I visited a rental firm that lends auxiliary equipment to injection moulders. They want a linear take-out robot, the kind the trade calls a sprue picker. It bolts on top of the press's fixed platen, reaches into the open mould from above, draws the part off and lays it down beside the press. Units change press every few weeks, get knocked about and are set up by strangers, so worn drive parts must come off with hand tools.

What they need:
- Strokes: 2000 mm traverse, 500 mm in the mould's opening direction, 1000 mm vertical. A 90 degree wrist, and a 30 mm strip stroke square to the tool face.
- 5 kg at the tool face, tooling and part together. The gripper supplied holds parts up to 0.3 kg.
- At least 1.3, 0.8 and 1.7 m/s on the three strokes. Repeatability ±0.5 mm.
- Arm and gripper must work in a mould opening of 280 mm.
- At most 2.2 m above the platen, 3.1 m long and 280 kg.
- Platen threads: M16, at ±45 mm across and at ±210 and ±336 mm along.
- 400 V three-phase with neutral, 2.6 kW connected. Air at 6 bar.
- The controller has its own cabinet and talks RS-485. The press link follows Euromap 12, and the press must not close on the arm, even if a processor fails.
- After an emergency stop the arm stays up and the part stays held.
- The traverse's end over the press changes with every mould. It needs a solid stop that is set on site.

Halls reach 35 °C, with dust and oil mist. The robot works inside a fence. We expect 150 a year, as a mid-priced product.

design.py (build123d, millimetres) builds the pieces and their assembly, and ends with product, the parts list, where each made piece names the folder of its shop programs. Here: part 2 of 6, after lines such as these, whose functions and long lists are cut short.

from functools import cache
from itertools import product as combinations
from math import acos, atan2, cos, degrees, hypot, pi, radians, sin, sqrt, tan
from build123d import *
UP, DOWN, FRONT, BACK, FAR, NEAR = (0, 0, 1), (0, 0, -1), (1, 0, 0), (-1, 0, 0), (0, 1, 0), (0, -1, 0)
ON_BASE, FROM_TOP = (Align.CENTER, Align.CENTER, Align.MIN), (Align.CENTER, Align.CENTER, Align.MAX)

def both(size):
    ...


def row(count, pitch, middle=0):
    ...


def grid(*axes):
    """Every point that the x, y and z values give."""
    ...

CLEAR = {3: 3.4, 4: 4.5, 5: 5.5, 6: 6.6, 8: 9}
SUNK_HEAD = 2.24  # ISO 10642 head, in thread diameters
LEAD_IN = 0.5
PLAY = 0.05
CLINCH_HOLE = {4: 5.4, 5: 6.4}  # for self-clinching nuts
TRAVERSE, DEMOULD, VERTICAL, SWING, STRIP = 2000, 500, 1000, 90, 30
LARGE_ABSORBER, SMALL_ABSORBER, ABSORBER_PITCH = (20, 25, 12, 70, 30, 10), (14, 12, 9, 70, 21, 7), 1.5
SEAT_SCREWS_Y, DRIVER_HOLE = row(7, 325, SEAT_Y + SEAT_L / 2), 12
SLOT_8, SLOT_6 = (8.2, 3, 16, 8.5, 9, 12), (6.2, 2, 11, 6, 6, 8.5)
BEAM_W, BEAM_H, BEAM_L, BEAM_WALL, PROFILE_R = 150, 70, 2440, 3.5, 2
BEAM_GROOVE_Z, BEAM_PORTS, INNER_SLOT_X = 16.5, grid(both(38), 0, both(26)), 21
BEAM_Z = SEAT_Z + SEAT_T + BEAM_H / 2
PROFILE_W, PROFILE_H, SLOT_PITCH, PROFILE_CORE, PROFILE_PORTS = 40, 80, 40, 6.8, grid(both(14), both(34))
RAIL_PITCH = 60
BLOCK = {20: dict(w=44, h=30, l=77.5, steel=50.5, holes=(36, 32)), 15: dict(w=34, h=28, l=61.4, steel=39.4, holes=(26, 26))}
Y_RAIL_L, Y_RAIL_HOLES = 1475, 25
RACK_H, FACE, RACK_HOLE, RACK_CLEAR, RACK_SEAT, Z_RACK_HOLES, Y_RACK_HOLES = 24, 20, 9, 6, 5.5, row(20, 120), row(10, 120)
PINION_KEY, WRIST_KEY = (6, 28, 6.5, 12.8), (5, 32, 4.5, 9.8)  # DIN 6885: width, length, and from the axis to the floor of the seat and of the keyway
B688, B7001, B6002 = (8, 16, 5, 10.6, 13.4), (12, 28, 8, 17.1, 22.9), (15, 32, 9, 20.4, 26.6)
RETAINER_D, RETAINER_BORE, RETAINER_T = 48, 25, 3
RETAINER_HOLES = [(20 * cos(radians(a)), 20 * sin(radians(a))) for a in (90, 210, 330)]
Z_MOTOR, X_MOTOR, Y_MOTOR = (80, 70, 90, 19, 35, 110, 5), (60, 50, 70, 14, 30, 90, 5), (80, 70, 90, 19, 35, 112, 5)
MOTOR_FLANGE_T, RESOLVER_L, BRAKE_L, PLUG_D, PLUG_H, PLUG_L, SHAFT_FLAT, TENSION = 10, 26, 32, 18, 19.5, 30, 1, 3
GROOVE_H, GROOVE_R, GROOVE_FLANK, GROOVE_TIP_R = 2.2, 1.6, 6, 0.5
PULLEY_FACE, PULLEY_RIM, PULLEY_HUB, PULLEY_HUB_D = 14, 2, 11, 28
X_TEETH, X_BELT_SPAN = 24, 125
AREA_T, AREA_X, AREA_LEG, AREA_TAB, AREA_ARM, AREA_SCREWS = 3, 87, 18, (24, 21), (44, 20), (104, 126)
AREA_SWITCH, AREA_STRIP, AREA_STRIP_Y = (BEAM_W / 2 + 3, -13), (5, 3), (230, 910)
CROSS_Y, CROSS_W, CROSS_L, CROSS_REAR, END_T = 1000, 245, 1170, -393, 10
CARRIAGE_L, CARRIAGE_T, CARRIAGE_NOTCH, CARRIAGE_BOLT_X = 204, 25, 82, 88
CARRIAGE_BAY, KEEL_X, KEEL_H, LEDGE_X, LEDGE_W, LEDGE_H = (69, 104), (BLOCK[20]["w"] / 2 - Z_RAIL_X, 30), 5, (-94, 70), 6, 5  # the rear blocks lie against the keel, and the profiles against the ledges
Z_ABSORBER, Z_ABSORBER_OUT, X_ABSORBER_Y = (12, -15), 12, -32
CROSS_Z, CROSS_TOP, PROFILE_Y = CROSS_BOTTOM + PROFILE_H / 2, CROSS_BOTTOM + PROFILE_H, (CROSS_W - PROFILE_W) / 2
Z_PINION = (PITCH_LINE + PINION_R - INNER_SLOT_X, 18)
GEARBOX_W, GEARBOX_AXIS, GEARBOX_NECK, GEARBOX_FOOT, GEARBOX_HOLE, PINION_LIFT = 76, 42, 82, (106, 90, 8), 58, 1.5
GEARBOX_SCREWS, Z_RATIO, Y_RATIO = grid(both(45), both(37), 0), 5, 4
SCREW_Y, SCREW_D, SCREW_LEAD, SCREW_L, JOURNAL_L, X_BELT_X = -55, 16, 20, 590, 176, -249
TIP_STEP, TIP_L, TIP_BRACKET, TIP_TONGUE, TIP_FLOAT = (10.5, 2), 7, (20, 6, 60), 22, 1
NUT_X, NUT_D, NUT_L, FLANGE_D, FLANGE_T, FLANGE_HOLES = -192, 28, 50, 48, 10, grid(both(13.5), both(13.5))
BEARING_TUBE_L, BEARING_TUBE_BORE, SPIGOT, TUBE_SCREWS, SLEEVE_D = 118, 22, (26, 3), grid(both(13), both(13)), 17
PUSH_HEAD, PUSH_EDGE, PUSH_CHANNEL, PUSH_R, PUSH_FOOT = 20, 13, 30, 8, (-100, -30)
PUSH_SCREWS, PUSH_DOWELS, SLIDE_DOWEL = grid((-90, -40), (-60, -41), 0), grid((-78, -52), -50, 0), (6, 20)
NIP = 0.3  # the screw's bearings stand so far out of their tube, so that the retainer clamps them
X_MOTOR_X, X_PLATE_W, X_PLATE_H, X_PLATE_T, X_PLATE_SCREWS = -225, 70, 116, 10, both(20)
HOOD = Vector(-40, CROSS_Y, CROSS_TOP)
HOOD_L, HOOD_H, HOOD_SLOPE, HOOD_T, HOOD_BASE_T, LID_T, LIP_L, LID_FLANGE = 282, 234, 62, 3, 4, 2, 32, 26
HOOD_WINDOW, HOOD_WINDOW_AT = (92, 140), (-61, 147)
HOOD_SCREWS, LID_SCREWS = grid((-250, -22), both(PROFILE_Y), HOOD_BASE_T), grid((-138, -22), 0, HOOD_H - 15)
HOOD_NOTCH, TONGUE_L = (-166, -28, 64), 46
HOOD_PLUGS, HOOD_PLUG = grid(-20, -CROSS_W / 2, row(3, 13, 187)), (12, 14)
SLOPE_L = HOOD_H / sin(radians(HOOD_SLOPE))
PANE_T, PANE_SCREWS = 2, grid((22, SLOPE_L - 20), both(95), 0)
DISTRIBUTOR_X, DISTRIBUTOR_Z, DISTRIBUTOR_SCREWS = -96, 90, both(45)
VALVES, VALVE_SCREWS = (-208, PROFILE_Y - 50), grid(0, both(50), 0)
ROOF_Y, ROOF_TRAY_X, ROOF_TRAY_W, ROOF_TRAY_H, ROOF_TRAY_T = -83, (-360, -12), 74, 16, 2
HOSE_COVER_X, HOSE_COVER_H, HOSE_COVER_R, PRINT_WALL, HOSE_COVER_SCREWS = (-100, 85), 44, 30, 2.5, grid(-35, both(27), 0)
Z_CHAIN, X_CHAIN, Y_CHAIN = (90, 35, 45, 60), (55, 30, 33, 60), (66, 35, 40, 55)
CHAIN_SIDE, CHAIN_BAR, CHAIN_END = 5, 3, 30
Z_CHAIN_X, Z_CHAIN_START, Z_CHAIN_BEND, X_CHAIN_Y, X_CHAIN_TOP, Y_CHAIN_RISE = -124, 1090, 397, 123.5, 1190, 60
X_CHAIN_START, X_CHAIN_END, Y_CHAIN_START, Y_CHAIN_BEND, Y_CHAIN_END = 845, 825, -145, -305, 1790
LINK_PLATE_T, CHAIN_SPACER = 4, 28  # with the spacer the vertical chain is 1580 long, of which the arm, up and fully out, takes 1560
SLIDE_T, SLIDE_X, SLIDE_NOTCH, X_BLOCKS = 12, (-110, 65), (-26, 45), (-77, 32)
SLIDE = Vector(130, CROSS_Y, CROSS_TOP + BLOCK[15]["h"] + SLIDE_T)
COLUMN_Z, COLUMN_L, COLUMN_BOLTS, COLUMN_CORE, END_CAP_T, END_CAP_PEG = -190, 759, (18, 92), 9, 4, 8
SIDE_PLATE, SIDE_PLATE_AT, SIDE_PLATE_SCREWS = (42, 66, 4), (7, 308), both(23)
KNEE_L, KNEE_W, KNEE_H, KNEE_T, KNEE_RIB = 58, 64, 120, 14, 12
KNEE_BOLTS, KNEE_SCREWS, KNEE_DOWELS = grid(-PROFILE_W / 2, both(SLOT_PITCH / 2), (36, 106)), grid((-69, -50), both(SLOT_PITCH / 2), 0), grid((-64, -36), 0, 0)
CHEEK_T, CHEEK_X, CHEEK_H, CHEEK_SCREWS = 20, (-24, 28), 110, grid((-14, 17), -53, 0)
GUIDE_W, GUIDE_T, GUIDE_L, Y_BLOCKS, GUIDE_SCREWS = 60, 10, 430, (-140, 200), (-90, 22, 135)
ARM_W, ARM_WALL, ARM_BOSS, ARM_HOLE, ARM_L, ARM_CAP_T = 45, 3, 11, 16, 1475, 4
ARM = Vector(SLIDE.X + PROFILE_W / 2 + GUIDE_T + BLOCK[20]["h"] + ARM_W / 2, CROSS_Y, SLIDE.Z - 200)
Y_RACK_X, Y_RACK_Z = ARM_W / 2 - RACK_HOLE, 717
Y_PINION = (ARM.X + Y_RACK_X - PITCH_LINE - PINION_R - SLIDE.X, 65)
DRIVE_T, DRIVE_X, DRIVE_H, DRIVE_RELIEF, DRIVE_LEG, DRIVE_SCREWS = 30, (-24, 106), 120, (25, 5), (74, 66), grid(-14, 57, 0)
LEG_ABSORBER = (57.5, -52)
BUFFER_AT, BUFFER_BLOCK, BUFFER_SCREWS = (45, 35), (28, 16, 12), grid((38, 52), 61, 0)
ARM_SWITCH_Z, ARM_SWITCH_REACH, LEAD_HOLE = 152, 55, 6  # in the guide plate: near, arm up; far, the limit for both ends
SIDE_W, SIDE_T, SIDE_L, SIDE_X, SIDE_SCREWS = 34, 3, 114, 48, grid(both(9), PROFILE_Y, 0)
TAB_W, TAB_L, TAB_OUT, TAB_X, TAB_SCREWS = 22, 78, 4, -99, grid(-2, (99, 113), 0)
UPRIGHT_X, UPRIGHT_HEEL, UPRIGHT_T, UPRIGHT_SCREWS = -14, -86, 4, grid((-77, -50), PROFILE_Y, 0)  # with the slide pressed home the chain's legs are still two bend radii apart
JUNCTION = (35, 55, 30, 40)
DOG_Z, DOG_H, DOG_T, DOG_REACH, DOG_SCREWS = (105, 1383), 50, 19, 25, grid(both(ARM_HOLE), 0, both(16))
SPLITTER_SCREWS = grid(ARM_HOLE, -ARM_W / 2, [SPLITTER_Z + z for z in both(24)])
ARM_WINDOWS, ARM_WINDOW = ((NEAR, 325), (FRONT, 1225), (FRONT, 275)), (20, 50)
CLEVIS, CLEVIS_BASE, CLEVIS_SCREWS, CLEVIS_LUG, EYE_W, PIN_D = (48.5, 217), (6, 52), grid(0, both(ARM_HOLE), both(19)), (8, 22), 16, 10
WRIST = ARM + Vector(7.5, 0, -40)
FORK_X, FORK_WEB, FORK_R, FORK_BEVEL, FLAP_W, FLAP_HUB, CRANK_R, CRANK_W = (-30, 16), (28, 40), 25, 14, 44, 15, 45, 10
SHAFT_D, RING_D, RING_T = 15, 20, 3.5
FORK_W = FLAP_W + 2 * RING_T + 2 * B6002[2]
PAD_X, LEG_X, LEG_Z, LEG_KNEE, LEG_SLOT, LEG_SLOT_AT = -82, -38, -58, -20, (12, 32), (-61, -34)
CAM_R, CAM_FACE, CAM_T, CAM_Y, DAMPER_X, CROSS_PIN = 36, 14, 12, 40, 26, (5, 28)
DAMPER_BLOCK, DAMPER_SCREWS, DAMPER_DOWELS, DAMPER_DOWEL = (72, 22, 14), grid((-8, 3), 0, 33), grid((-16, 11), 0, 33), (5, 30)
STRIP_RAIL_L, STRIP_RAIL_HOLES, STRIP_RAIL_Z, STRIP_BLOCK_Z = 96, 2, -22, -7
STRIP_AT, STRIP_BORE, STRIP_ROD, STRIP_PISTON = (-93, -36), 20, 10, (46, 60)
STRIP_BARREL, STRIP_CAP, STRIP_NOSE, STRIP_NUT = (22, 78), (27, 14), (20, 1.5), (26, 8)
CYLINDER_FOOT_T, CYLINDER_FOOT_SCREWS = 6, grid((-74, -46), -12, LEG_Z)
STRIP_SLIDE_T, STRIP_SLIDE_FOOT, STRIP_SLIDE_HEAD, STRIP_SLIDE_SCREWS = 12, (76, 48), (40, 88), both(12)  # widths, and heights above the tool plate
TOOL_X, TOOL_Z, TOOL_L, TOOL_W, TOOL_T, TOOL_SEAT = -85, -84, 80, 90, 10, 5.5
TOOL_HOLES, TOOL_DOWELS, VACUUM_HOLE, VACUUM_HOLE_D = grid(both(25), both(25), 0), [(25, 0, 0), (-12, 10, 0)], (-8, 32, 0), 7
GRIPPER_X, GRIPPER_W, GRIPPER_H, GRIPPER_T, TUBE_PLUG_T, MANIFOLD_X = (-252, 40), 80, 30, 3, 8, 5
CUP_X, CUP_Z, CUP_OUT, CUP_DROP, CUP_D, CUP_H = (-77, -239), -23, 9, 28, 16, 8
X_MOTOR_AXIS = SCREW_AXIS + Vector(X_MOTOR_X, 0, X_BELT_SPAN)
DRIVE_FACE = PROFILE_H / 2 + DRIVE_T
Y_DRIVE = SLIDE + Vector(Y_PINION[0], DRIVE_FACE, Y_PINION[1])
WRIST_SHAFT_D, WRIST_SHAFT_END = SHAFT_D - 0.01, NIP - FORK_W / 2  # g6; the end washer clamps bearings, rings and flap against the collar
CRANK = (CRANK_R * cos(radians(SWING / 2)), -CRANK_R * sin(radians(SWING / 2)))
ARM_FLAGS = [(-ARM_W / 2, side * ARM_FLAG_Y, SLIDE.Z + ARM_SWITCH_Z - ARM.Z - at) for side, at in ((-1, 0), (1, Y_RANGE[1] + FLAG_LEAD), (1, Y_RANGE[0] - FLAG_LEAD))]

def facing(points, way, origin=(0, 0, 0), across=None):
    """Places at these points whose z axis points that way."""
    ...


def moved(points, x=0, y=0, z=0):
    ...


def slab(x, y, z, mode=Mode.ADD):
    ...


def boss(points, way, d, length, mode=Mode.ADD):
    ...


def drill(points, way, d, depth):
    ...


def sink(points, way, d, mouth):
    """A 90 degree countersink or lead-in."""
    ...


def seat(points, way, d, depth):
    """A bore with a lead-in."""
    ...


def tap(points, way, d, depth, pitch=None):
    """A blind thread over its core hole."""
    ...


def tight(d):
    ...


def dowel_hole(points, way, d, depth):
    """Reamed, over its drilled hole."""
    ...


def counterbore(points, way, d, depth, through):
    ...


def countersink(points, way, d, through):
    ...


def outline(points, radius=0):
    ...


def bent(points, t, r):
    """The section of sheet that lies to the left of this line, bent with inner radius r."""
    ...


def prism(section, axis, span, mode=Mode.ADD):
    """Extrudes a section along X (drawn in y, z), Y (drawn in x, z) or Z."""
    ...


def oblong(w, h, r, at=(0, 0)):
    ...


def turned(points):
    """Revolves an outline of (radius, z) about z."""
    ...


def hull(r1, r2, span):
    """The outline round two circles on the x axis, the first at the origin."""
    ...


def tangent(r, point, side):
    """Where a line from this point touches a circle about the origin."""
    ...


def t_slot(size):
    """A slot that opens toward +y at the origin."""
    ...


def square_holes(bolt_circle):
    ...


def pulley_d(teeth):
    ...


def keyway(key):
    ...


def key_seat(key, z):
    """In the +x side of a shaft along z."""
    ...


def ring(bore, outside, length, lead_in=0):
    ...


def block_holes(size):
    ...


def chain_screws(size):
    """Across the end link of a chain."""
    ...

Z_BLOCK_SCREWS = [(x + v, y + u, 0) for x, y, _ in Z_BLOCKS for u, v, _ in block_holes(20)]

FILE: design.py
CARRIAGE_BOLTS = grid(both(CARRIAGE_BOLT_X), both(PROFILE_Y), -CARRIAGE_T)
Z_BLOCK_SEAT, CARRIAGE_BOLT_SEAT = 10, 9
Z_ABSORBER_HOLES, X_ABSORBER_HOLE = grid(Z_ABSORBER[0], both(CROSS_W / 2), Z_ABSORBER[1]), (CARRIAGE_BAY[0], X_ABSORBER_Y, -CARRIAGE_T / 2)
Z_ABSORBER_THREAD, X_ABSORBER_THREAD = 61, 64


def make_carriage_plate():
    inner = CROSS_W / 2 - PROFILE_W
    with BuildPart() as plate:
        with BuildSketch():
            RectangleRounded(CARRIAGE_L, CROSS_W, 3)
            add(oblong(60, 2 * inner, 8, (CARRIAGE_NOTCH + 30, 0)), mode=Mode.SUBTRACT)
            add(oblong(60, CARRIAGE_BAY[1], 8, (CARRIAGE_BAY[0] + 30, 0)), mode=Mode.SUBTRACT)
        extrude(amount=-CARRIAGE_T)
        slab(KEEL_X, both(CROSS_W / 2), (-CARRIAGE_T - KEEL_H, -CARRIAGE_T))
        for side in both(1):
            slab(LEDGE_X, (side * inner, side * (inner - LEDGE_W)), (0, LEDGE_H))
        counterbore(Z_BLOCK_SCREWS, DOWN, 5, Z_BLOCK_SEAT, CARRIAGE_T)
        counterbore(CARRIAGE_BOLTS, UP, 8, CARRIAGE_BOLT_SEAT, CARRIAGE_T)
        seat([(*Z_PINION, 0)], DOWN, GEARBOX_HOLE, CARRIAGE_T + KEEL_H)
        tap(moved(GEARBOX_SCREWS, *Z_PINION), DOWN, 6, 14)
        for hole, way in zip(Z_ABSORBER_HOLES, (FAR, NEAR)):
            tap([hole], way, LARGE_ABSORBER[0], Z_ABSORBER_THREAD, ABSORBER_PITCH)
        tap([X_ABSORBER_HOLE], BACK, SMALL_ABSORBER[0], X_ABSORBER_THREAD, ABSORBER_PITCH)
    return plate.part


AREA_Z = BEAM_Z + BEAM_GROOVE_Z - CROSS_Z + SLOT_PITCH / 2


def make_area_bracket():
    """Its origin lies on the far profile's lower slot, over the beam's middle."""
    (tab_l, tab_h), (arm_l, arm_h), edge = AREA_TAB, AREA_ARM, AREA_X + 2 * AREA_T
    with BuildPart() as bracket:
        prism(bent([(edge + AREA_LEG, AREA_T), (AREA_X, AREA_T), (AREA_X, -tab_l)], AREA_T, AREA_T), "Z", [AREA_Z + z for z in both(tab_h / 2)])
        slab((edge, edge + AREA_LEG), (0, AREA_T), (AREA_Z, 0))
        slab((edge, edge + arm_l), (0, AREA_T), both(arm_h / 2))
        drill(grid(AREA_SCREWS, 0, 0), FAR, CLEAR[6], AREA_T)
        drill([(AREA_X, AREA_SWITCH[1], AREA_Z)], FRONT, 8.5, AREA_T)
    return bracket.part


def profile_section():
    with BuildSketch() as section:
        RectangleRounded(PROFILE_W, PROFILE_H, PROFILE_R)
        with Locations(*[Pos(0, side * PROFILE_H / 2) * Rot(Z=90 - 90 * side) for side in both(1)],
                       *[Pos(side * PROFILE_W / 2, y) * Rot(Z=-90 * side) for side in both(1) for y in both(SLOT_PITCH / 2)]):
            add(t_slot(SLOT_8), mode=Mode.SUBTRACT)
        with Locations(*grid(0, both(SLOT_PITCH / 2))):
            Circle(COLUMN_CORE / 2, mode=Mode.SUBTRACT)
        with Locations(*PROFILE_PORTS):
            Circle(2.5, mode=Mode.SUBTRACT)
        chamber = [(17.5, -9), (17.5, 9), (10, 9), (6, 13)]
        add(outline(chamber + [(-x, y) for x, y in chamber[::-1]] + [(-10, -9), (-6, -13), (6, -13), (10, -9)], 1.5), mode=Mode.SUBTRACT)
    return section.sketch


def make_cross_profile():
    with BuildPart() as profile:
        prism(profile_section(), "X", (0, CROSS_L))
        drill([(0, y, z) for y, z in PROFILE_PORTS], FRONT, 6, 18)
        drill([(CROSS_L, y, z) for y, z in PROFILE_PORTS], BACK, 6, 18)
    return profile.part


END_SCREWS = [(0, side + y, z) for side in both(PROFILE_Y) for y, z in PROFILE_PORTS]


def make_front_plate():
    with BuildPart() as plate:
        slab((0, END_T), both(CROSS_W / 2), both(PROFILE_H / 2))
        drill(END_SCREWS, FRONT, CLEAR[6], END_T)
    return plate.part


def make_rear_plate():
    with BuildPart() as plate:
        slab((-END_T, 0), both(CROSS_W / 2), both(PROFILE_H / 2))
        drill(END_SCREWS, BACK, CLEAR[6], END_T)
        seat([(0, SCREW_Y, 0)], BACK, SPIGOT[0], END_T)
        countersink([(-END_T, SCREW_Y + y, z) for y, z in TUBE_SCREWS], FRONT, 4, END_T)
    return plate.part


def make_bearing_tube():
    """Stands on the rear plate and holds the ball screw's two bearings at its top."""
    top = BEARING_TUBE_L - NIP
    with BuildPart() as tube:
        Cylinder(RETAINER_D / 2, top, align=ON_BASE)
        boss([(0, 0, 0)], DOWN, SPIGOT[0] - 2 * PLAY, SPIGOT[1])
        chamfer(tube.edges().sort_by(Axis.Z)[0], LEAD_IN)
        Hole(BEARING_TUBE_BORE / 2)
        seat([(0, 0, top)], DOWN, B7001[1], 2 * B7001[2] - NIP)
        tap([(x, y, top) for x, y in RETAINER_HOLES], DOWN, 3, 9)
        tap([(x, y, 0) for x, y in TUBE_SCREWS], UP, 4, 12)
    return tube.part


SLEEVE_L = BEARING_TUBE_L - 2 * B7001[2] + END_T + 1


def make_sleeve():
    return ring(B7001[0] + 0.5, SLEEVE_D, SLEEVE_L)


def pulley_section():
    """HTD 5M grooves: a round root, sloping flanks and rounded tips."""
    r, flank = pulley_d(X_TEETH) / 2, radians(GROOVE_FLANK)
    centre = r - GROOVE_H + GROOVE_R
    foot = (centre - GROOVE_R * sin(flank), GROOVE_R * cos(flank))
    top = (foot[0] + GROOVE_H * cos(flank), foot[1] + GROOVE_H * sin(flank))
    with BuildSketch() as groove:
        with BuildLine():
            Polyline(foot, top, (top[0], -top[1]), (foot[0], -foot[1]))
            ThreePointArc((foot[0], -foot[1]), (r - GROOVE_H, 0), foot)
        make_face()
    with BuildSketch() as section:
        with Locations(Rot(Z=360 / X_TEETH)):
            Circle(r)
        with PolarLocations(0, X_TEETH):
            add(groove.sketch, mode=Mode.SUBTRACT)
        fillet(section.vertices().filter_by(lambda v: hypot(v.X, v.Y) > r - 0.01), GROOVE_TIP_R)
    return section.sketch


def pulley(bore, nose=0):
    """Teeth from z = 0 up; below them the rim, then the hub with its set screw, and a nose for a bearing's inner ring."""
    with BuildPart() as part:
        prism(pulley_section(), "Z", (0, PULLEY_FACE))
        boss([(0, 0, 0)], DOWN, round(pulley_d(X_TEETH)) + 6, PULLEY_RIM)
        boss([(0, 0, -PULLEY_RIM)], DOWN, PULLEY_HUB_D, PULLEY_HUB)
        drill([(0, 0, -PULLEY_RIM - PULLEY_HUB / 2)], FRONT, 5, PULLEY_HUB_D)
        if nose:
            boss([(0, 0, -PULLEY_RIM - PULLEY_HUB)], DOWN, SLEEVE_D, nose)
        Hole(bore / 2)
        sink([(0, 0, -PULLEY_RIM - PULLEY_HUB - nose)], UP, bore, bore + 2 * LEAD_IN)
    return part.part


PULLEY_NOSE = X_BELT_X - PULLEY_FACE / 2 - PULLEY_RIM - PULLEY_HUB - CROSS_REAR - BEARING_TUBE_L


def make_screw_pulley():
    return pulley(B7001[0], PULLEY_NOSE)


def make_demould_pulley():
    return pulley(X_MOTOR[3])


TIP_WALL = -CROSS_W / 2 + PROFILE_W - SCREW_Y
TIP_SCREWS = grid(TIP_BRACKET[0] / 2, TIP_WALL, both(SLOT_PITCH / 2))


def make_tip_bracket():
    """Stands on the near profile and reaches into the push arm's channel. The ball screw's tip bearing floats in its bore, at the origin"""
    (l, t, h), w = TIP_BRACKET, TIP_TONGUE / 2
    half = [(TIP_WALL, h / 2), (TIP_WALL + t, h / 2), (TIP_WALL + t, w), (w, w)]
    with BuildPart() as bracket:
        with BuildSketch(Plane.YZ) as side:
            add(outline(half + [(y, -z) for y, z in half[::-1]]))
            fillet(side.vertices().filter_by(lambda v: abs(v.Y) < h / 2 - 1), 3.5)
        extrude(amount=l)
        seat([(0, 0, 0)], FRONT, B688[1], B688[2] + 2 * TIP_FLOAT)
        drill([(0, 0, 0)], FRONT, 12, l)
        drill(TIP_SCREWS, FAR, CLEAR[6], t)
    return bracket.part


def make_motor_plate():
    """Stands on the hood's base; the motor is drawn up in its slots to tension the belt"""
    axis = X_MOTOR_AXIS.Z - CROSS_TOP - HOOD_BASE_T
    with BuildPart() as plate:
        slab((-X_PLATE_T, 0), both(X_PLATE_W / 2), (0, X_PLATE_H))
        for y, z, d in [(0, 0, X_MOTOR[1] + 0.4)] + [(y, z, X_MOTOR[6] + 1) for y, z in square_holes(X_MOTOR[2])]:
            prism(oblong(d, d + TENSION, d, (y, axis + z)), "X", (-X_PLATE_T, 0), Mode.SUBTRACT)
        tap(grid(-X_PLATE_T / 2, X_PLATE_SCREWS, 0), UP, 5, 14)
    return plate.part


# ---------------------------------------------------------------- hood

def on_slope(along):
    return -HOOD_L + along * cos(radians(HOOD_SLOPE)), along * sin(radians(HOOD_SLOPE))


PANE = Plane(Pos(-HOOD_L, 0, 0) * Rot(0, -HOOD_SLOPE, 0))
PANE_HOLES = [tuple(PANE.from_local_coords(p)) for p in PANE_SCREWS]
HOOD_INNER = CROSS_W / 2 - HOOD_T
TONGUE_X = Z_CHAIN_X - HOOD.X
TONGUE_HOLES = grid([TONGUE_X + x for x in chain_screws(Z_CHAIN)], -CROSS_W / 2 - 4 - CHAIN_END / 2, 0)
X_PLATE_HOLES = grid(X_MOTOR_X - X_PLATE_T / 2 - HOOD.X, [SCREW_Y + y for y in X_PLATE_SCREWS], 0)
HOOD_PLATE_HOLES = grid(0, (66, 84), X_CHAIN_START + CHAIN_END / 2 - CROSS_TOP)
CHEEK_HOLES = LID_SCREWS + grid([DISTRIBUTOR_X + x for x in DISTRIBUTOR_SCREWS], 0, DISTRIBUTOR_Z)
ROOF_CHAIN_HOLES = grid(Y_CHAIN_START - CHAIN_END / 2 - HOOD.X, chain_screws(Y_CHAIN), 0)


def make_hood_base():
    with BuildPart() as base:
        prism(bent([on_slope(LIP_L), on_slope(0), (-HOOD_T - 4, 0)], HOOD_BASE_T, HOOD_BASE_T), "Y", both(HOOD_INNER))
        slab((TONGUE_X - Z_CHAIN[0] / 2, TONGUE_X + Z_CHAIN[0] / 2), (-HOOD_INNER - TONGUE_L, -HOOD_INNER), (0, HOOD_BASE_T))
        slab((HOOD_NOTCH[0], 0), HOOD_NOTCH[1:], (0, HOOD_BASE_T), Mode.SUBTRACT)  # over the traverse motor
        prism(oblong(20, 50, 2, (X_BELT_X - HOOD.X, SCREW_Y)), "Z", (0, HOOD_BASE_T), Mode.SUBTRACT)  # passes the belt
        drill(HOOD_SCREWS, DOWN, CLEAR[6], HOOD_BASE_T)
        drill(X_PLATE_HOLES, UP, CLEAR[5], HOOD_BASE_T)
        drill(TONGUE_HOLES + moved(VALVE_SCREWS, *VALVES), UP, 4, HOOD_BASE_T)
        drill(PANE_HOLES[:2], -PANE.z_dir, 4, HOOD_BASE_T)
    return base.part


def make_hood_wall():
    w = CROSS_W / 2
    with BuildPart() as wall:
        prism(bent([(-HOOD_L, -w), (0, -w), (0, w)], HOOD_T, HOOD_T), "Z", (0, HOOD_H))
        prism(outline([on_slope(0), on_slope(SLOPE_L), (-HOOD_L, HOOD_H)]), "Y", both(w), Mode.SUBTRACT)
        prism(oblong(*HOOD_WINDOW, 6, HOOD_WINDOW_AT), "X", (-HOOD_T, 0), Mode.SUBTRACT)
        prism(oblong(Z_CHAIN[0] + 1, 2 * (Z_CHAIN[1] + HOOD_BASE_T), 3, (TONGUE_X, 0)), "Y", (-w, HOOD_T - w), Mode.SUBTRACT)
        drill(moved(CHEEK_HOLES, y=-w), FAR, CLEAR[4], HOOD_T)
        drill(HOOD_PLATE_HOLES, BACK, CLINCH_HOLE[5], HOOD_T)
        drill(HOOD_PLUGS, FAR, 8, HOOD_T)
    return wall.part


def make_hood_cheek():
    with BuildPart() as cheek:
        prism(outline([on_slope(0), (-HOOD_T, 0), (-HOOD_T, HOOD_H), on_slope(SLOPE_L)]), "Y", (HOOD_INNER, CROSS_W / 2))
        drill(moved(CHEEK_HOLES, y=HOOD_INNER), FAR, CLEAR[4], HOOD_T)
    return cheek.part


def make_hood_lid():
    rear, front, low = on_slope(SLOPE_L)[0], -HOOD_T - 3, HOOD_H - LID_FLANGE
    with BuildPart() as lid:
        prism(bent([(-HOOD_T - 0.5, HOOD_H), on_slope(SLOPE_L), on_slope(SLOPE_L - LIP_L)], LID_T, LID_T), "Y", both(HOOD_INNER - 2 * LID_T - 0.5))
        prism(bent([(HOOD_INNER, low), (HOOD_INNER, HOOD_H), (-HOOD_INNER, HOOD_H), (-HOOD_INNER, low)], LID_T, LID_T), "X", (rear + 4, front - 1))
        drill(moved(LID_SCREWS, y=-HOOD_INNER), FAR, CLINCH_HOLE[4], 2 * HOOD_INNER)
        drill(moved(HOSE_COVER_SCREWS, 0, ROOF_Y, HOOD_H), DOWN, CLINCH_HOLE[4], LID_T)
        drill(moved(ROOF_CHAIN_HOLES, 0, ROOF_Y, HOOD_H), DOWN, CLEAR[4], LID_T)
        drill(PANE_HOLES[2:], -PANE.z_dir, CLINCH_HOLE[4], LID_T)
    return lid.part


def make_hood_pane():
    with BuildPart() as pane:
        prism(oblong(SLOPE_L - 10, CROSS_W, 4, (SLOPE_L / 2, 0)), "Z", (0, PANE_T))
        drill(PANE_SCREWS, UP, CLEAR[4], PANE_T)
    return pane.part


def make_roof_tray():
    w = ROOF_TRAY_W / 2
    with BuildPart() as tray:
        prism(bent([(-w, ROOF_TRAY_H), (-w, 0), (w, 0), (w, ROOF_TRAY_H)], ROOF_TRAY_T, ROOF_TRAY_T), "X", ROOF_TRAY_X)
        drill(ROOF_CHAIN_HOLES + HOSE_COVER_SCREWS, UP, CLEAR[4], ROOF_TRAY_T)
    return tray.part


def make_hose_cover():
    """Leads the hoses from the roof chain over the hood's edge; it stands on the roof tray's floor."""
    (rear, front), w = HOSE_COVER_X, Y_CHAIN[0] / 2
    with BuildPart() as cover:
        for inset, mode in ((0, Mode.ADD), (PRINT_WALL, Mode.SUBTRACT)):
            with BuildSketch(Plane.XZ) as side:
                add(outline([(rear, 0), (front - inset, 0), (front - inset, HOSE_COVER_H - inset), (rear, HOSE_COVER_H - inset)]))
                fillet(side.vertices().sort_by_distance((front, HOSE_COVER_H, 0))[0], HOSE_COVER_R - inset)
            extrude(amount=w - inset, both=True, mode=mode)
        boss(HOSE_COVER_SCREWS, UP, 11, HOSE_COVER_H - 1)
        counterbore(moved(HOSE_COVER_SCREWS, z=HOSE_COVER_H), DOWN, 4, HOSE_COVER_H - 4, HOSE_COVER_H)
    return cover.part


def link_plate(size, reach, fixings, sunk=False):
    """Carries a chain's end link at the origin, and reaches along y to its two screws."""
    with BuildPart() as plate:
        prism(oblong(abs(reach) + size[0] / 2, CHAIN_END, 3, ((reach - size[0] / 2 * (1 if reach > 0 else -1)) / 2, 0)), "X", (0, LINK_PLATE_T))
        if sunk:
            countersink(grid(0, chain_screws(size), 0), FRONT, 4, LINK_PLATE_T)
        else:
            drill(grid(0, chain_screws(size), 0), FRONT, 4, LINK_PLATE_T)
        drill(grid(0, fixings, 0), FRONT, CLEAR[5], LINK_PLATE_T)
    return plate.part


def make_hood_chain_plate():
    return link_plate(X_CHAIN, 56 - X_CHAIN_Y, [y - X_CHAIN_Y for _, y, _ in HOOD_PLATE_HOLES], sunk=True)


def make_chain_spacer():
    with BuildPart() as spacer:
        slab((0, CHAIN_SPACER), both(ARM_W / 2), both(CHAIN_END / 2))
        drill(grid(0, both(ARM_HOLE), 0), FRONT, CLEAR[5], CHAIN_SPACER)
    return spacer.part


def make_arm_chain_plate():
    return link_plate(Y_CHAIN, ARM_W / 2 - ROOF_Y, [y - ROOF_Y for y in both(ARM_HOLE)])


# ---------------------------------------------------------------- slide

X_BLOCK_SCREWS = [(x + u, y + v, 0) for x in X_BLOCKS for y in both(PROFILE_Y) for u, v, _ in block_holes(15)]
X_BLOCK_SEAT, PUSH_SEAT, PUSH_RISE = 4.5, 6.5, SLIDE.Z - SLIDE_T - CROSS_Z


def make_slide_plate():
    with BuildPart() as plate:
        with BuildSketch():
            add(oblong(SLIDE_X[1] - SLIDE_X[0], CROSS_W, 3, (sum(SLIDE_X) / 2, 0)))
            add(oblong(200, 2 * SLIDE_NOTCH[1], 7, (SLIDE_NOTCH[0] + 100, 0)), mode=Mode.SUBTRACT)
        extrude(amount=-SLIDE_T)
        counterbore(X_BLOCK_SCREWS, DOWN, 4, X_BLOCK_SEAT, SLIDE_T)
        counterbore(PUSH_SCREWS, DOWN, 6, PUSH_SEAT, SLIDE_T)
        drill(PUSH_DOWELS + KNEE_DOWELS, DOWN, tight(SLIDE_DOWEL[0]), SLIDE_T)
        drill(KNEE_SCREWS, DOWN, 8, SLIDE_T)
        drill(CHEEK_SCREWS + DRIVE_SCREWS + BUFFER_SCREWS, DOWN, CLEAR[6], SLIDE_T)
        drill(moved(SIDE_SCREWS, SIDE_X) + moved(TAB_SCREWS, TAB_X) + UPRIGHT_SCREWS, DOWN, 4, SLIDE_T)
    return plate.part


def on_push_foot(points):
    """Points of the slide plate, as the push arm has them."""
    return moved(points, SLIDE.X - NUT_X, -SCREW_Y, PUSH_RISE)


def make_push_arm():
    """A channel round the ball screw, open toward the near profile. Its head is bored for the nut, at the origin, and its foot is dowelled under the slide plate"""
    w, (heel, toe) = FLANGE_D / 2, [SLIDE.X - NUT_X + x for x in PUSH_FOOT]
    with BuildPart() as arm:
        with BuildSketch(Plane.XZ) as side:
            add(outline([(0, -w), (toe, -w), (toe, PUSH_RISE), (heel, PUSH_RISE), (heel, w), (0, w)]))
            fillet(side.vertices().sort_by_distance((heel, w, 0))[0], PUSH_R)
        extrude(amount=w, both=True)
        slab((PUSH_HEAD, toe), (-w, -PUSH_EDGE), (-w, PUSH_RISE), Mode.SUBTRACT)
        prism(oblong(toe, PUSH_CHANNEL, PUSH_R, (PUSH_HEAD + toe / 2, 0)), "Y", (-w, PUSH_CHANNEL / 2), Mode.SUBTRACT)
        seat([(0, 0, 0)], FRONT, NUT_D, PUSH_HEAD + PUSH_R)
        tap([(0, y, z) for y, z in FLANGE_HOLES], FRONT, 5, 13)
        tap(on_push_foot(PUSH_SCREWS), DOWN, 6, 14)
        dowel_hole(on_push_foot(PUSH_DOWELS), DOWN, SLIDE_DOWEL[0], 10)
    return arm.part


def make_column_knee():
    """Dowelled to the slide plate, it holds the column square and takes the arm's pitching moment"""
    front, w = -PROFILE_W / 2, KNEE_W / 2
    with BuildPart() as knee:
        prism(outline([(front, 0), (front, KNEE_H), (front - KNEE_T, KNEE_H), (front - KNEE_L, KNEE_T), (front - KNEE_L, 0)]), "Y", both(w))
        for side in both(1):
            prism(oblong(KNEE_H, 2 * KNEE_H, 8, (front - KNEE_T - KNEE_H / 2, KNEE_T + KNEE_H)), "Y", (side * KNEE_RIB / 2, side * w), Mode.SUBTRACT)
        drill(KNEE_BOLTS, BACK, CLEAR[8], KNEE_T)
        drill(KNEE_SCREWS, UP, CLEAR[8], KNEE_T)
        dowel_hole(KNEE_DOWELS, UP, SLIDE_DOWEL[0], 10)
    return knee.part


ARM_SWITCHES = grid(0, both(SLOT_PITCH / 2), ARM_SWITCH_Z)


def make_column():
    with BuildPart() as column:
        prism(profile_section(), "Z", (0, COLUMN_L))
        drill(moved(ARM_SWITCHES, PROFILE_W / 2, 0, -COLUMN_Z), BACK, LEAD_HOLE, PROFILE_W)  # for the switches' leads
    return column.part


def make_slide_cheek():
    near = -PROFILE_H / 2
    with BuildPart() as cheek:
        slab(CHEEK_X, (near - CHEEK_T, near), (0, CHEEK_H))
        drill(grid(0, near, COLUMN_BOLTS), NEAR, CLEAR[6], CHEEK_T)
        tap(CHEEK_SCREWS, UP, 6, 16)
    return cheek.part


Y_BLOCK_SCREWS = [(0, v, z + u) for z in Y_BLOCKS for u, v, _ in block_holes(20)]
GUIDE_BOLTS = grid(GUIDE_T, both(SLOT_PITCH / 2), GUIDE_SCREWS)
Y_BLOCK_SEAT, GUIDE_SEAT, DRIVE_SEAT = 5.5, 6.5, 14
Y_GEARBOX, = facing([Y_DRIVE], FAR, across=DOWN)


def make_guide_plate():
    with BuildPart() as plate:
        slab((0, GUIDE_T), both(GUIDE_W / 2), (COLUMN_Z, COLUMN_Z + GUIDE_L))
        counterbore(Y_BLOCK_SCREWS, FRONT, 5, Y_BLOCK_SEAT, GUIDE_T)
        counterbore(GUIDE_BOLTS, BACK, 6, GUIDE_SEAT, GUIDE_T)
        drill(ARM_SWITCHES, FRONT, 8, GUIDE_T)
    return plate.part


def make_drive_plate():
    """Braces the column's far side and carries the vertical gearbox; its leg holds the demould stroke's outer shock absorber"""
    (rear, front), (leg, drop), inner, (x, z) = DRIVE_X, DRIVE_LEG, PROFILE_H / 2, Y_PINION
    with BuildPart() as plate:
        with BuildSketch(Plane.XZ.offset(-DRIVE_FACE)) as side:
            add(outline([(rear, 0), (leg, 0), (leg, -drop), (front, -drop), (front, DRIVE_H), (rear, DRIVE_H)]))
            fillet(side.vertices().sort_by_distance((leg, 0, 0))[0], 8)
            fillet(side.vertices().group_by(Axis.Y)[-1], 4)
        extrude(amount=DRIVE_T)
        slab((DRIVE_RELIEF[0], front), (inner, inner + DRIVE_RELIEF[1]), (-drop, DRIVE_H), Mode.SUBTRACT)
        seat([(x, DRIVE_FACE, z)], NEAR, GEARBOX_HOLE, DRIVE_T)
        tap([(x - v, DRIVE_FACE, z - u) for u, v, _ in GEARBOX_SCREWS], NEAR, 6, 14)
        counterbore(grid(0, DRIVE_FACE, COLUMN_BOLTS), NEAR, 6, DRIVE_SEAT, DRIVE_T)
        tap(DRIVE_SCREWS + BUFFER_SCREWS, UP, 6, 16)
        tap(moved(BUFFER_SCREWS, z=DRIVE_H), DOWN, 6, 16)
        drill([(front, *LEG_ABSORBER)], BACK, SMALL_ABSORBER[0], front - leg)
    return plate.part


def make_buffer_block():
    """Holds a shock absorber of the arm's stroke: one lies on the drive plate, the other under the slide plate"""
    w, t, nose = BUFFER_BLOCK
    with BuildPart() as block:
        slab(both(w / 2), (-nose, DRIVE_FACE - BUFFER_AT[1]), (0, t))
        drill([(0, 0, 0)], UP, SMALL_ABSORBER[0], t)
        drill(moved(BUFFER_SCREWS, -BUFFER_AT[0], -BUFFER_AT[1]), UP, CLEAR[6], t)
    return block.part


SIDE_PLATE_HOLES = grid(0, -PROFILE_H / 2, [SIDE_PLATE_AT[1] + z for z in SIDE_PLATE_SCREWS])


def make_side_plate():
    """Lies flat on the column's near side, above the guide plate."""
    w, h, t = SIDE_PLATE
    with BuildPart() as plate:
        prism(oblong(w, h, 2, SIDE_PLATE_AT), "Y", (-PROFILE_H / 2 - t, -PROFILE_H / 2))
        drill(SIDE_PLATE_HOLES, NEAR, CLEAR[6], t)
    return plate.part


SIDE_FACE = CROSS_W / 2 + 13.5
SIDE_SWITCHES = grid(0, SIDE_FACE, [CROSS_Z - SLIDE.Z + z for z in both(SLOT_PITCH / 2)])


def make_side_piece():
    with BuildPart() as piece:
        prism(bent([(PROFILE_Y - 8, 0), (SIDE_FACE, 0), (SIDE_FACE, -SIDE_L)], SIDE_T, SIDE_T), "X", both(SIDE_W / 2))
        drill(SIDE_SCREWS, UP, CLEAR[4], SIDE_T)
        drill(SIDE_SWITCHES, FAR, 8, SIDE_T)
    return piece.part


def make_side_tab():
    face = CROSS_W / 2 + TAB_OUT
    with BuildPart() as tab:
        prism(bent([(PROFILE_Y - 10, 0), (face, 0), (face, -TAB_L)], SIDE_T, SIDE_T), "X", both(TAB_W / 2))
        drill(TAB_SCREWS, UP, CLEAR[4], SIDE_T)
    return tab.part


UPRIGHT_HOLES = grid(UPRIGHT_X, [X_CHAIN_Y + y for y in chain_screws(X_CHAIN)], X_CHAIN_END + CHAIN_END / 2 - SLIDE.Z)
JUNCTION_SCREWS = grid(UPRIGHT_X, X_CHAIN_Y, [JUNCTION[3] + z for z in both(20)])

def make_chain_upright():
    with BuildPart() as upright:
        prism(bent([(UPRIGHT_HEEL, 0), (UPRIGHT_X, 0), (UPRIGHT_X, X_CHAIN_END + CHAIN_END - SLIDE.Z)], UPRIGHT_T, UPRIGHT_T), "Y", (X_CHAIN_Y - X_CHAIN[0] / 2 - 1, X_CHAIN_Y + X_CHAIN[0] / 2))
        drill(UPRIGHT_SCREWS, UP, CLEAR[4], UPRIGHT_T)
        drill(UPRIGHT_HOLES, BACK, 4, UPRIGHT_T)
        drill(JUNCTION_SCREWS, BACK, CLEAR[4], UPRIGHT_T)
    return upright.part


# ---------------------------------------------------------------- arm

ARM_ENDS = grid(both(ARM_HOLE), both(ARM_HOLE), 0)
DOG_MIDDLES = [z + half for z, half in zip(DOG_Z, both(DOG_H / 2))]
ARM_PLATE_Z = Y_CHAIN_END + CHAIN_END / 2 - ARM.Z


def arm_section():
    """A square tube with solid corners and a land under the rail."""
    a, b, land = ARM_W / 2 - ARM_WALL, ARM_W / 2 - ARM_BOSS, 6
    half = [(a, b), (Y_RACK_X - 6, b), (Y_RACK_X - 6, a), (-b, a), (-b, b), (-a, b), (-a, land), (-b, land)]
    with BuildSketch() as section:
        RectangleRounded(ARM_W, ARM_W, PROFILE_R)
        add(outline(half + [(-b, -land), (-a, -land), (-a, -b), (-b, -b), (-b, -a), (b, -a), (b, -b), (a, -b)], 1.5), mode=Mode.SUBTRACT)
    return section.sketch


def make_arm():
    w = ARM_W / 2
    with BuildPart() as arm:
        prism(arm_section(), "Z", (0, ARM_L))
        drill(grid(-w, 0, row(Y_RAIL_HOLES, RAIL_PITCH, ARM_L / 2)), FRONT, 5, ARM_BOSS)
        drill(grid(Y_RACK_X, w, [Y_RACK_Z + z for z in Y_RACK_HOLES]), NEAR, 5, ARM_BOSS + 1)
        drill([hole for z in DOG_MIDDLES for hole in moved(DOG_SCREWS, 0, w, z)], NEAR, 5, ARM_BOSS + 1)
        tap(ARM_FLAGS, FRONT, 5, 8)
        drill(moved(CLEVIS_SCREWS, w, 0, CLEVIS[1]) + grid(w, both(ARM_HOLE), ARM_PLATE_Z), BACK, 5, ARM_BOSS + 1)
        drill(SPLITTER_SCREWS, FAR, 4, ARM_BOSS + 1)
        tap(ARM_ENDS, UP, 5, 15)
        tap(moved(ARM_ENDS, z=ARM_L), DOWN, 5, 15)
        for way, z in ARM_WINDOWS:
            prism(oblong(*ARM_WINDOW, 5, (0, z)), "XY"[way == NEAR], [sum(way) * v for v in (w, w - ARM_WALL)], Mode.SUBTRACT)
    return arm.part


def make_arm_cap():
    with BuildPart() as cap:
        prism(oblong(ARM_W, ARM_W, PROFILE_R), "Z", (0, ARM_CAP_T))
        drill(ARM_ENDS, UP, CLEAR[5], ARM_CAP_T)
    return cap.part


def make_stop_dog():
    """Lies on the far side of the arm and reaches back to a shock absorber."""
    w = ARM_W / 2
    with BuildPart() as dog:
        prism(outline([(w, 0), (w, -DOG_T), (-w - DOG_REACH, -DOG_T), (-w - DOG_REACH, -2), (-w, -2), (-w, 0)]), "Z", both(DOG_H / 2))
        counterbore(moved(DOG_SCREWS, y=-DOG_T), FAR, 5, 9, DOG_T)
    return dog.part


def make_cylinder_bracket():
    """Its origin lies on the arm's front, level with the pin."""
    (t, h), (lug_t, lug_h), reach = CLEVIS_BASE, CLEVIS_LUG, CLEVIS[0] - ARM_W / 2
    with BuildPart() as bracket:
        slab((0, t), both(ARM_W / 2), both(h / 2))
        for side in both(1):
            slab((t, reach + lug_h / 2), (side * (EYE_W / 2 + 0.2), side * (EYE_W / 2 + lug_t)), both(lug_h / 2))
        drill([(reach, -ARM_W, 0)], FAR, tight(PIN_D), 2 * ARM_W)
        drill(CLEVIS_SCREWS, FRONT, CLEAR[5], t)
    return bracket.part


# ---------------------------------------------------------------- wrist and gripper

def make_fork():
    (rear, front), (low, top), w = FORK_X, FORK_WEB, FORK_W / 2
    r, flat = FORK_R, FORK_R - FORK_BEVEL
    with BuildPart() as fork:
        prism(outline([(rear, top), (front, top), (r, flat), (r, -flat), (flat, -r), (rear + FORK_BEVEL, -r), (rear, -flat)]), "Y", both(w))
        slab(both(40), both(w - B6002[2]), (-40, low), Mode.SUBTRACT)
        prism(oblong(30, CRANK_W + 12, 8, (front + 9, 0)), "Z", (low, top), Mode.SUBTRACT)  # clears the crank
        for side in both(1):
            seat([(0, side * w, 0)], (0, -side, 0), B6002[1], B6002[2])
            drill([(x, side * w, -z) for x, z in RETAINER_HOLES], (0, -side, 0), 3, B6002[2])
        drill(moved(ARM_ENDS, *(ARM - WRIST)), DOWN, CLEAR[5], top - low)
        tap(moved(DAMPER_SCREWS, y=w), NEAR, 5, 10)
        dowel_hole(moved(DAMPER_DOWELS, y=w), NEAR, DAMPER_DOWEL[0], 9)
    return fork.part


STRIP_RAIL_SCREWS = grid(PAD_X, 0, row(STRIP_RAIL_HOLES, RAIL_PITCH, STRIP_RAIL_Z))


def make_flap():
    """Its back carries the strip rail, and its slotted leg the strip cylinder."""
    knee = (LEG_X, LEG_KNEE)
    with BuildSketch() as side:
        with BuildLine():
            Polyline((0, FLAP_HUB), (PAD_X, FLAP_HUB), (PAD_X, LEG_Z), (LEG_X, LEG_Z), knee, tangent(FLAP_HUB, knee, 1))
            ThreePointArc(tangent(FLAP_HUB, knee, 1), (FLAP_HUB, 0), (0, FLAP_HUB))
        make_face()
        fillet(side.vertices().sort_by_distance((*knee, 0))[0], 8)
    with BuildSketch() as crank:
        add([side.sketch, Rot(Z=-SWING / 2) * hull(FLAP_HUB, PIN_D, CRANK_R)])
        fillet(crank.vertices().sort_by_distance((0, -1.4 * FLAP_HUB, 0))[0], 8)
    with BuildPart() as flap:
        prism(side.sketch, "Y", both(FLAP_W / 2))
        prism(crank.sketch, "Y", both(CRANK_W / 2))
        seat([(0, FLAP_W / 2, 0)], NEAR, SHAFT_D, FLAP_W)
        drill([(CRANK[0], CRANK_W / 2, CRANK[1])], NEAR, tight(PIN_D), CRANK_W)
        prism(Rot(Z=180) * keyway(WRIST_KEY), "Y", both(FLAP_W / 2), Mode.SUBTRACT)
        prism(oblong(*LEG_SLOT, LEG_SLOT[0], LEG_SLOT_AT), "Y", both(FLAP_W / 2), Mode.SUBTRACT)
        tap(STRIP_RAIL_SCREWS, FRONT, 4, 12)
        tap(CYLINDER_FOOT_SCREWS, UP, 5, 12)
    return flap.part


def make_wrist_shaft():
    """Along z, with the flap's middle at z = 0 and the cam beyond the collar."""
    end = CAM_Y + CAM_T
    with BuildPart() as shaft:
        boss([(0, 0, WRIST_SHAFT_END)], UP, WRIST_SHAFT_D, end - WRIST_SHAFT_END)
        chamfer(shaft.edges().filter_by(GeomType.CIRCLE), LEAD_IN)
        boss([(0, 0, FORK_W / 2)], UP, RING_D, CAM_Y - FORK_W / 2)
        key_seat(WRIST_KEY, 0)
        tap([(0, 0, WRIST_SHAFT_END)], UP, 6, 14)
        drill([(0, -SHAFT_D, end - CAM_T / 2)], FAR, CROSS_PIN[0], 2 * SHAFT_D)
    return shaft.part


def make_stop_cam():
    """Each of its two flats meets a shock absorber at one end of the swing."""
    with BuildPart() as cam:
        with BuildSketch(Plane.XZ) as sketch:
            Circle(CAM_R)
            with Locations((CAM_FACE, CAM_FACE)):
                Rectangle(2 * CAM_R, 2 * CAM_R, align=Align.MAX, mode=Mode.INTERSECT)
            fillet(sketch.vertices().sort_by_distance((CAM_FACE, CAM_FACE, 0))[0], 8)
        extrude(amount=-CAM_T)
        seat([(0, 0, 0)], FAR, SHAFT_D, CAM_T)
        drill([(0, CAM_T / 2, CAM_FACE)], DOWN, CROSS_PIN[0], 2 * CAM_R)
    return cam.part


DAMPERS = grid(both(DAMPER_X), CAM_Y + CAM_T / 2 - FORK_W / 2, FORK_WEB[1])


def make_damper_block():
    """Its origin lies on the pivot, at the fork's far face."""
    l, w, h = DAMPER_BLOCK
    with BuildPart() as block:
        slab(both(l / 2), (0, w), (FORK_WEB[1] - h, FORK_WEB[1]))
        drill(DAMPERS, DOWN, 10, h)
        drill(DAMPER_SCREWS, FAR, CLEAR[5], w)
        drill(DAMPER_DOWELS, FAR, tight(DAMPER_DOWEL[0]), w)
    return block.part


def make_cylinder_foot():
    """Lies under the flap's leg and reaches out to the strip cylinder's nose."""
    (x, y), ear, inner = STRIP_AT, 15, CYLINDER_FOOT_SCREWS[0][1] + 8
    with BuildPart() as foot:
        prism(outline([(x - ear, y - ear), (x + ear, y - ear), (LEG_X, -FLAP_W / 2), (LEG_X, inner), (PAD_X + 1, inner), (PAD_X + 1, y + ear), (x - ear, y + ear)], 3), "Z", (LEG_Z - CYLINDER_FOOT_T, LEG_Z))
        drill([(x, y, LEG_Z)], DOWN, STRIP_NOSE[0] + 0.5, CYLINDER_FOOT_T)
        drill(CYLINDER_FOOT_SCREWS, DOWN, CLEAR[5], CYLINDER_FOOT_T)
    return foot.part


STRIP_SLIDE_X = PAD_X - BLOCK[15]["h"] - STRIP_SLIDE_T - TOOL_X
STRIP_BLOCK_SCREWS = [(STRIP_SLIDE_X, v, STRIP_BLOCK_Z - TOOL_Z + u) for u, v, _ in block_holes(15)]
STRIP_SCREWS = [*grid(STRIP_SLIDE_X + STRIP_SLIDE_T / 2, STRIP_SLIDE_SCREWS, 0), (STRIP_AT[0] - TOOL_X, STRIP_AT[1], 0)]  # two into the strip slide, one into the piston rod


def make_strip_slide():
    """Stands on the tool plate, with the guide block on its head."""
    (foot_w, foot_h), (head_w, head_h) = STRIP_SLIDE_FOOT, STRIP_SLIDE_HEAD
    half = [(foot_w / 2, 0), (foot_w / 2, foot_h), (head_w / 2, foot_h), (head_w / 2, head_h)]
    with BuildPart() as slide:
        with BuildSketch(Plane.YZ.offset(STRIP_SLIDE_X)) as face:
            add(outline([(y, TOOL_T + z) for y, z in half + [(-y, z) for y, z in half[::-1]]]))
            fillet(face.vertices().filter_by(lambda v: abs(v.X) < foot_w / 2 - 1), 6)
        extrude(amount=STRIP_SLIDE_T)
        counterbore(STRIP_BLOCK_SCREWS, FRONT, 4, X_BLOCK_SEAT, STRIP_SLIDE_T)
        tap(moved(STRIP_SCREWS[:2], z=TOOL_T), UP, 5, 12)
    return slide.part


def make_tool_plate():
    """The tool face is z = 0: four M6 and two 6 mm dowels, one of them off the middle so that a gripper fits one way only."""
    with BuildPart() as plate:
        prism(oblong(TOOL_L, TOOL_W, 4), "Z", (0, TOOL_T))
        drill(TOOL_HOLES, UP, 6, TOOL_T)
        drill(TOOL_DOWELS, UP, tight(6), TOOL_T)
        drill([VACUUM_HOLE], UP, VACUUM_HOLE_D, TOOL_T)
        counterbore(STRIP_SCREWS, UP, 5, TOOL_SEAT, TOOL_T)
    return plate.part


CUP_HOLES, MANIFOLD_HOLES = [grid(CUP_X, y, CUP_Z) for y in both(GRIPPER_W / 2)], grid([MANIFOLD_X + x for x in both(14)], 0, -GRIPPER_H)


def make_gripper_bar():
    """A plain rectangular tube, open at the front; the manifold and its hoses lie inside."""
    with BuildPart() as bar:
        prism(oblong(GRIPPER_W, GRIPPER_H, PROFILE_R, (0, -GRIPPER_H / 2)), "X", GRIPPER_X)
        slab(GRIPPER_X, both(GRIPPER_W / 2 - GRIPPER_T), (GRIPPER_T - GRIPPER_H, -GRIPPER_T), Mode.SUBTRACT)
        drill(TOOL_HOLES, DOWN, CLEAR[6], GRIPPER_T)
        drill(TOOL_DOWELS, DOWN, 6.3, GRIPPER_T)
        drill([VACUUM_HOLE], DOWN, VACUUM_HOLE_D, GRIPPER_T)
        drill(moved(TOOL_HOLES, z=-GRIPPER_H), UP, DRIVER_HOLE, GRIPPER_T)  # the screws go in here
        drill(MANIFOLD_HOLES, UP, CLEAR[4], GRIPPER_T)
        for holes, way in zip(CUP_HOLES, (FAR, NEAR)):
            drill(holes, way, 5, GRIPPER_T)
    return bar.part


# ---------------------------------------------------------------- bought parts

def hexagon(across_flats):
    with BuildSketch() as sketch:
        RegularPolygon(across_flats / 2, 6, major_radius=False)
    return sketch.sketch


@cache
def make_screw(kind, d, length):
    key = {3: 2.5, 4: 3, 5: 4, 6: 5, 8: 6}[d] if kind == "ISO4762" else {3: 2, 4: 2.5, 5: 3, 6: 4}[d] - 0.5 * (kind == "ISO4026")
    r, top = d / 2, {"ISO4762": d, "ISO7380": 0.55 * d}.get(kind, 0)
    cap = {3: 5.5, 4: 7, 5: 8.5, 6: 10, 8: 13}[d] / 2
    head = {"ISO4762": [(r, 0), (cap, 0), (cap, 0.9 * d), (cap - 0.1 * d, d)], "ISO7380": [(r, 0), (0.95 * d, 0), (0.86 * d, 0.22 * d), (0.45 * d, top)],
            "ISO10642": [(r, r - SUNK_HEAD * r), (SUNK_HEAD * r, 0)], "ISO4026": [(r, 0)]}[kind]
    with BuildPart() as screw:
        turned([(0, -length), (r - 0.4, -length), (r, 0.4 - length), *head, (0, top)])
        prism(hexagon(key), "Z", (top - 0.45 * d, top), Mode.SUBTRACT)
    return screw.part


@cache
def make_nut(d, across_flats, height):
    with BuildPart() as nut:
        prism(hexagon(across_flats), "Z", (0, height))
        Hole(d / 2)
    return nut.part


@cache
def make_slot_nut(d, small=False, holes=(0,)):
    """Its origin lies in the profile's face."""
    mouth, lip, width, shoulder, *_ = SLOT_6 if small else SLOT_8
    with BuildPart() as nut:
        slab(both(10 + max(holes)), both(width / 2 - 0.5), (0.5 - shoulder, -lip))
        slab(both(10 + max(holes)), both(mouth / 2 - 0.05), (-lip, -0.5))
        for x in holes:
            drill([(x, 0, 0)], DOWN, d, shoulder)
            slab((x - d / 4, x + d / 4), both(mouth), (-lip, 0), Mode.SUBTRACT)
    return nut.part


@cache
def make_pin(d, length):
    with BuildPart() as pin:
        Cylinder(d / 2, length, align=ON_BASE)
        chamfer(pin.edges().filter_by(GeomType.CIRCLE), 0.1 * d)
    return pin.part


@cache
def make_collar(bore, outside, length):
    """A washer or a standoff."""
    return ring(bore, outside, length)


def make_clinch_nut(d, body):
    """Its body stands on the sheet at z = 0."""
    with BuildPart() as nut:
        turned([(d / 2, -0.9), (CLINCH_HOLE[d] / 2, -0.9), (CLINCH_HOLE[d] / 2, 0), (body / 2, 0), (body / 2, 2), (d / 2, 2)])
    return nut.part


def make_magnet(d, t):
    with BuildPart() as magnet:
        Cylinder(d / 2, t, align=ON_BASE)
    return magnet.part


def make_column_cap():
    """Flush with the profile; its two pegs are pressed into the cores."""
    with BuildPart() as cap:
        prism(oblong(PROFILE_W, PROFILE_H, PROFILE_R), "Z", (0, END_CAP_T))
        fillet(cap.edges().group_by(Axis.Z)[-1], 1)
        boss(grid(0, both(SLOT_PITCH / 2), 0), DOWN, COLUMN_CORE + PLAY, END_CAP_PEG)
        chamfer(cap.edges().group_by(Axis.Z)[0], 1)
    return cap.part


def make_tube_plug():
    """Flush with the gripper bar, into which it is pressed along z."""
    w, h = GRIPPER_W - 2 * GRIPPER_T + PLAY, GRIPPER_H - 2 * GRIPPER_T + PLAY
    with BuildPart() as plug:
        prism(oblong(GRIPPER_W, GRIPPER_H, PROFILE_R), "Z", (0, TUBE_PLUG_T))
        fillet(plug.edges().group_by(Axis.Z)[-1], 1)
        Box(w, h, END_CAP_PEG, align=FROM_TOP)
        chamfer(plug.edges().group_by(Axis.Z)[0], 1)
        Box(w - 5, h - 5, END_CAP_PEG, align=FROM_TOP, mode=Mode.SUBTRACT)
    return plug.part


def make_door_stud():
    with BuildPart() as stud:
        turned([(0, 0), (2, 0), (2, 9.5), (1.5, 10), (0, 10)])
    return stud.part


def make_key(key):
    width, length, floor, _ = key
    with BuildPart() as bar:
        prism(oblong(width, length, width), "X", (floor, floor + width))
        chamfer(bar.faces().sort_by(Axis.X)[-1].edges(), 0.3)
    return bar.part


def make_inner_ring(bearing):
    return ring(bearing[0], bearing[3], bearing[2])


def make_outer_ring(bearing):
    _, outside, width, inner, rim = bearing
    with BuildPart() as outer:
        add(ring(inner + 0.1, outside, width))
        drill([(0, 0, 0)], UP, rim, 0.3)
        drill([(0, 0, width)], DOWN, rim, 0.3)
    return outer.part


def make_absorber(size):
    """Its body ends at z = 0."""
    d, stroke, plunger, length, *_ = size
    with BuildPart() as absorber:
        Cylinder(d / 2, length, align=FROM_TOP)
        chamfer(absorber.edges().filter_by(GeomType.CIRCLE), 1)
        Cylinder(plunger / 2, stroke, align=ON_BASE)
        prism(hexagon(d / 2 - 1), "Z", (-length, 4 - length), Mode.SUBTRACT)
    return absorber.part


def make_area_strip():
    with BuildPart() as strip:
        slab((0, AREA_STRIP[1]), AREA_STRIP_Y, both(AREA_STRIP[0] / 2))
    return strip.part


def make_hood_plug():
    """A socket that is screwed into the wall at z = 0, with its angled plug."""
    height, reach = HOOD_PLUG
    with BuildPart() as socket:
        turned([(0, -8), (4, -8), (4, 0), (5.5, 0), (5.5, 6), (4.5, 6), (4.5, height + 4.5), (0, height + 4.5)])
        boss([(0, 0, height)], FRONT, 7, reach)
    return socket.part


STOP_PLUG_WAY = Vector(1, 0, 1).normalized()
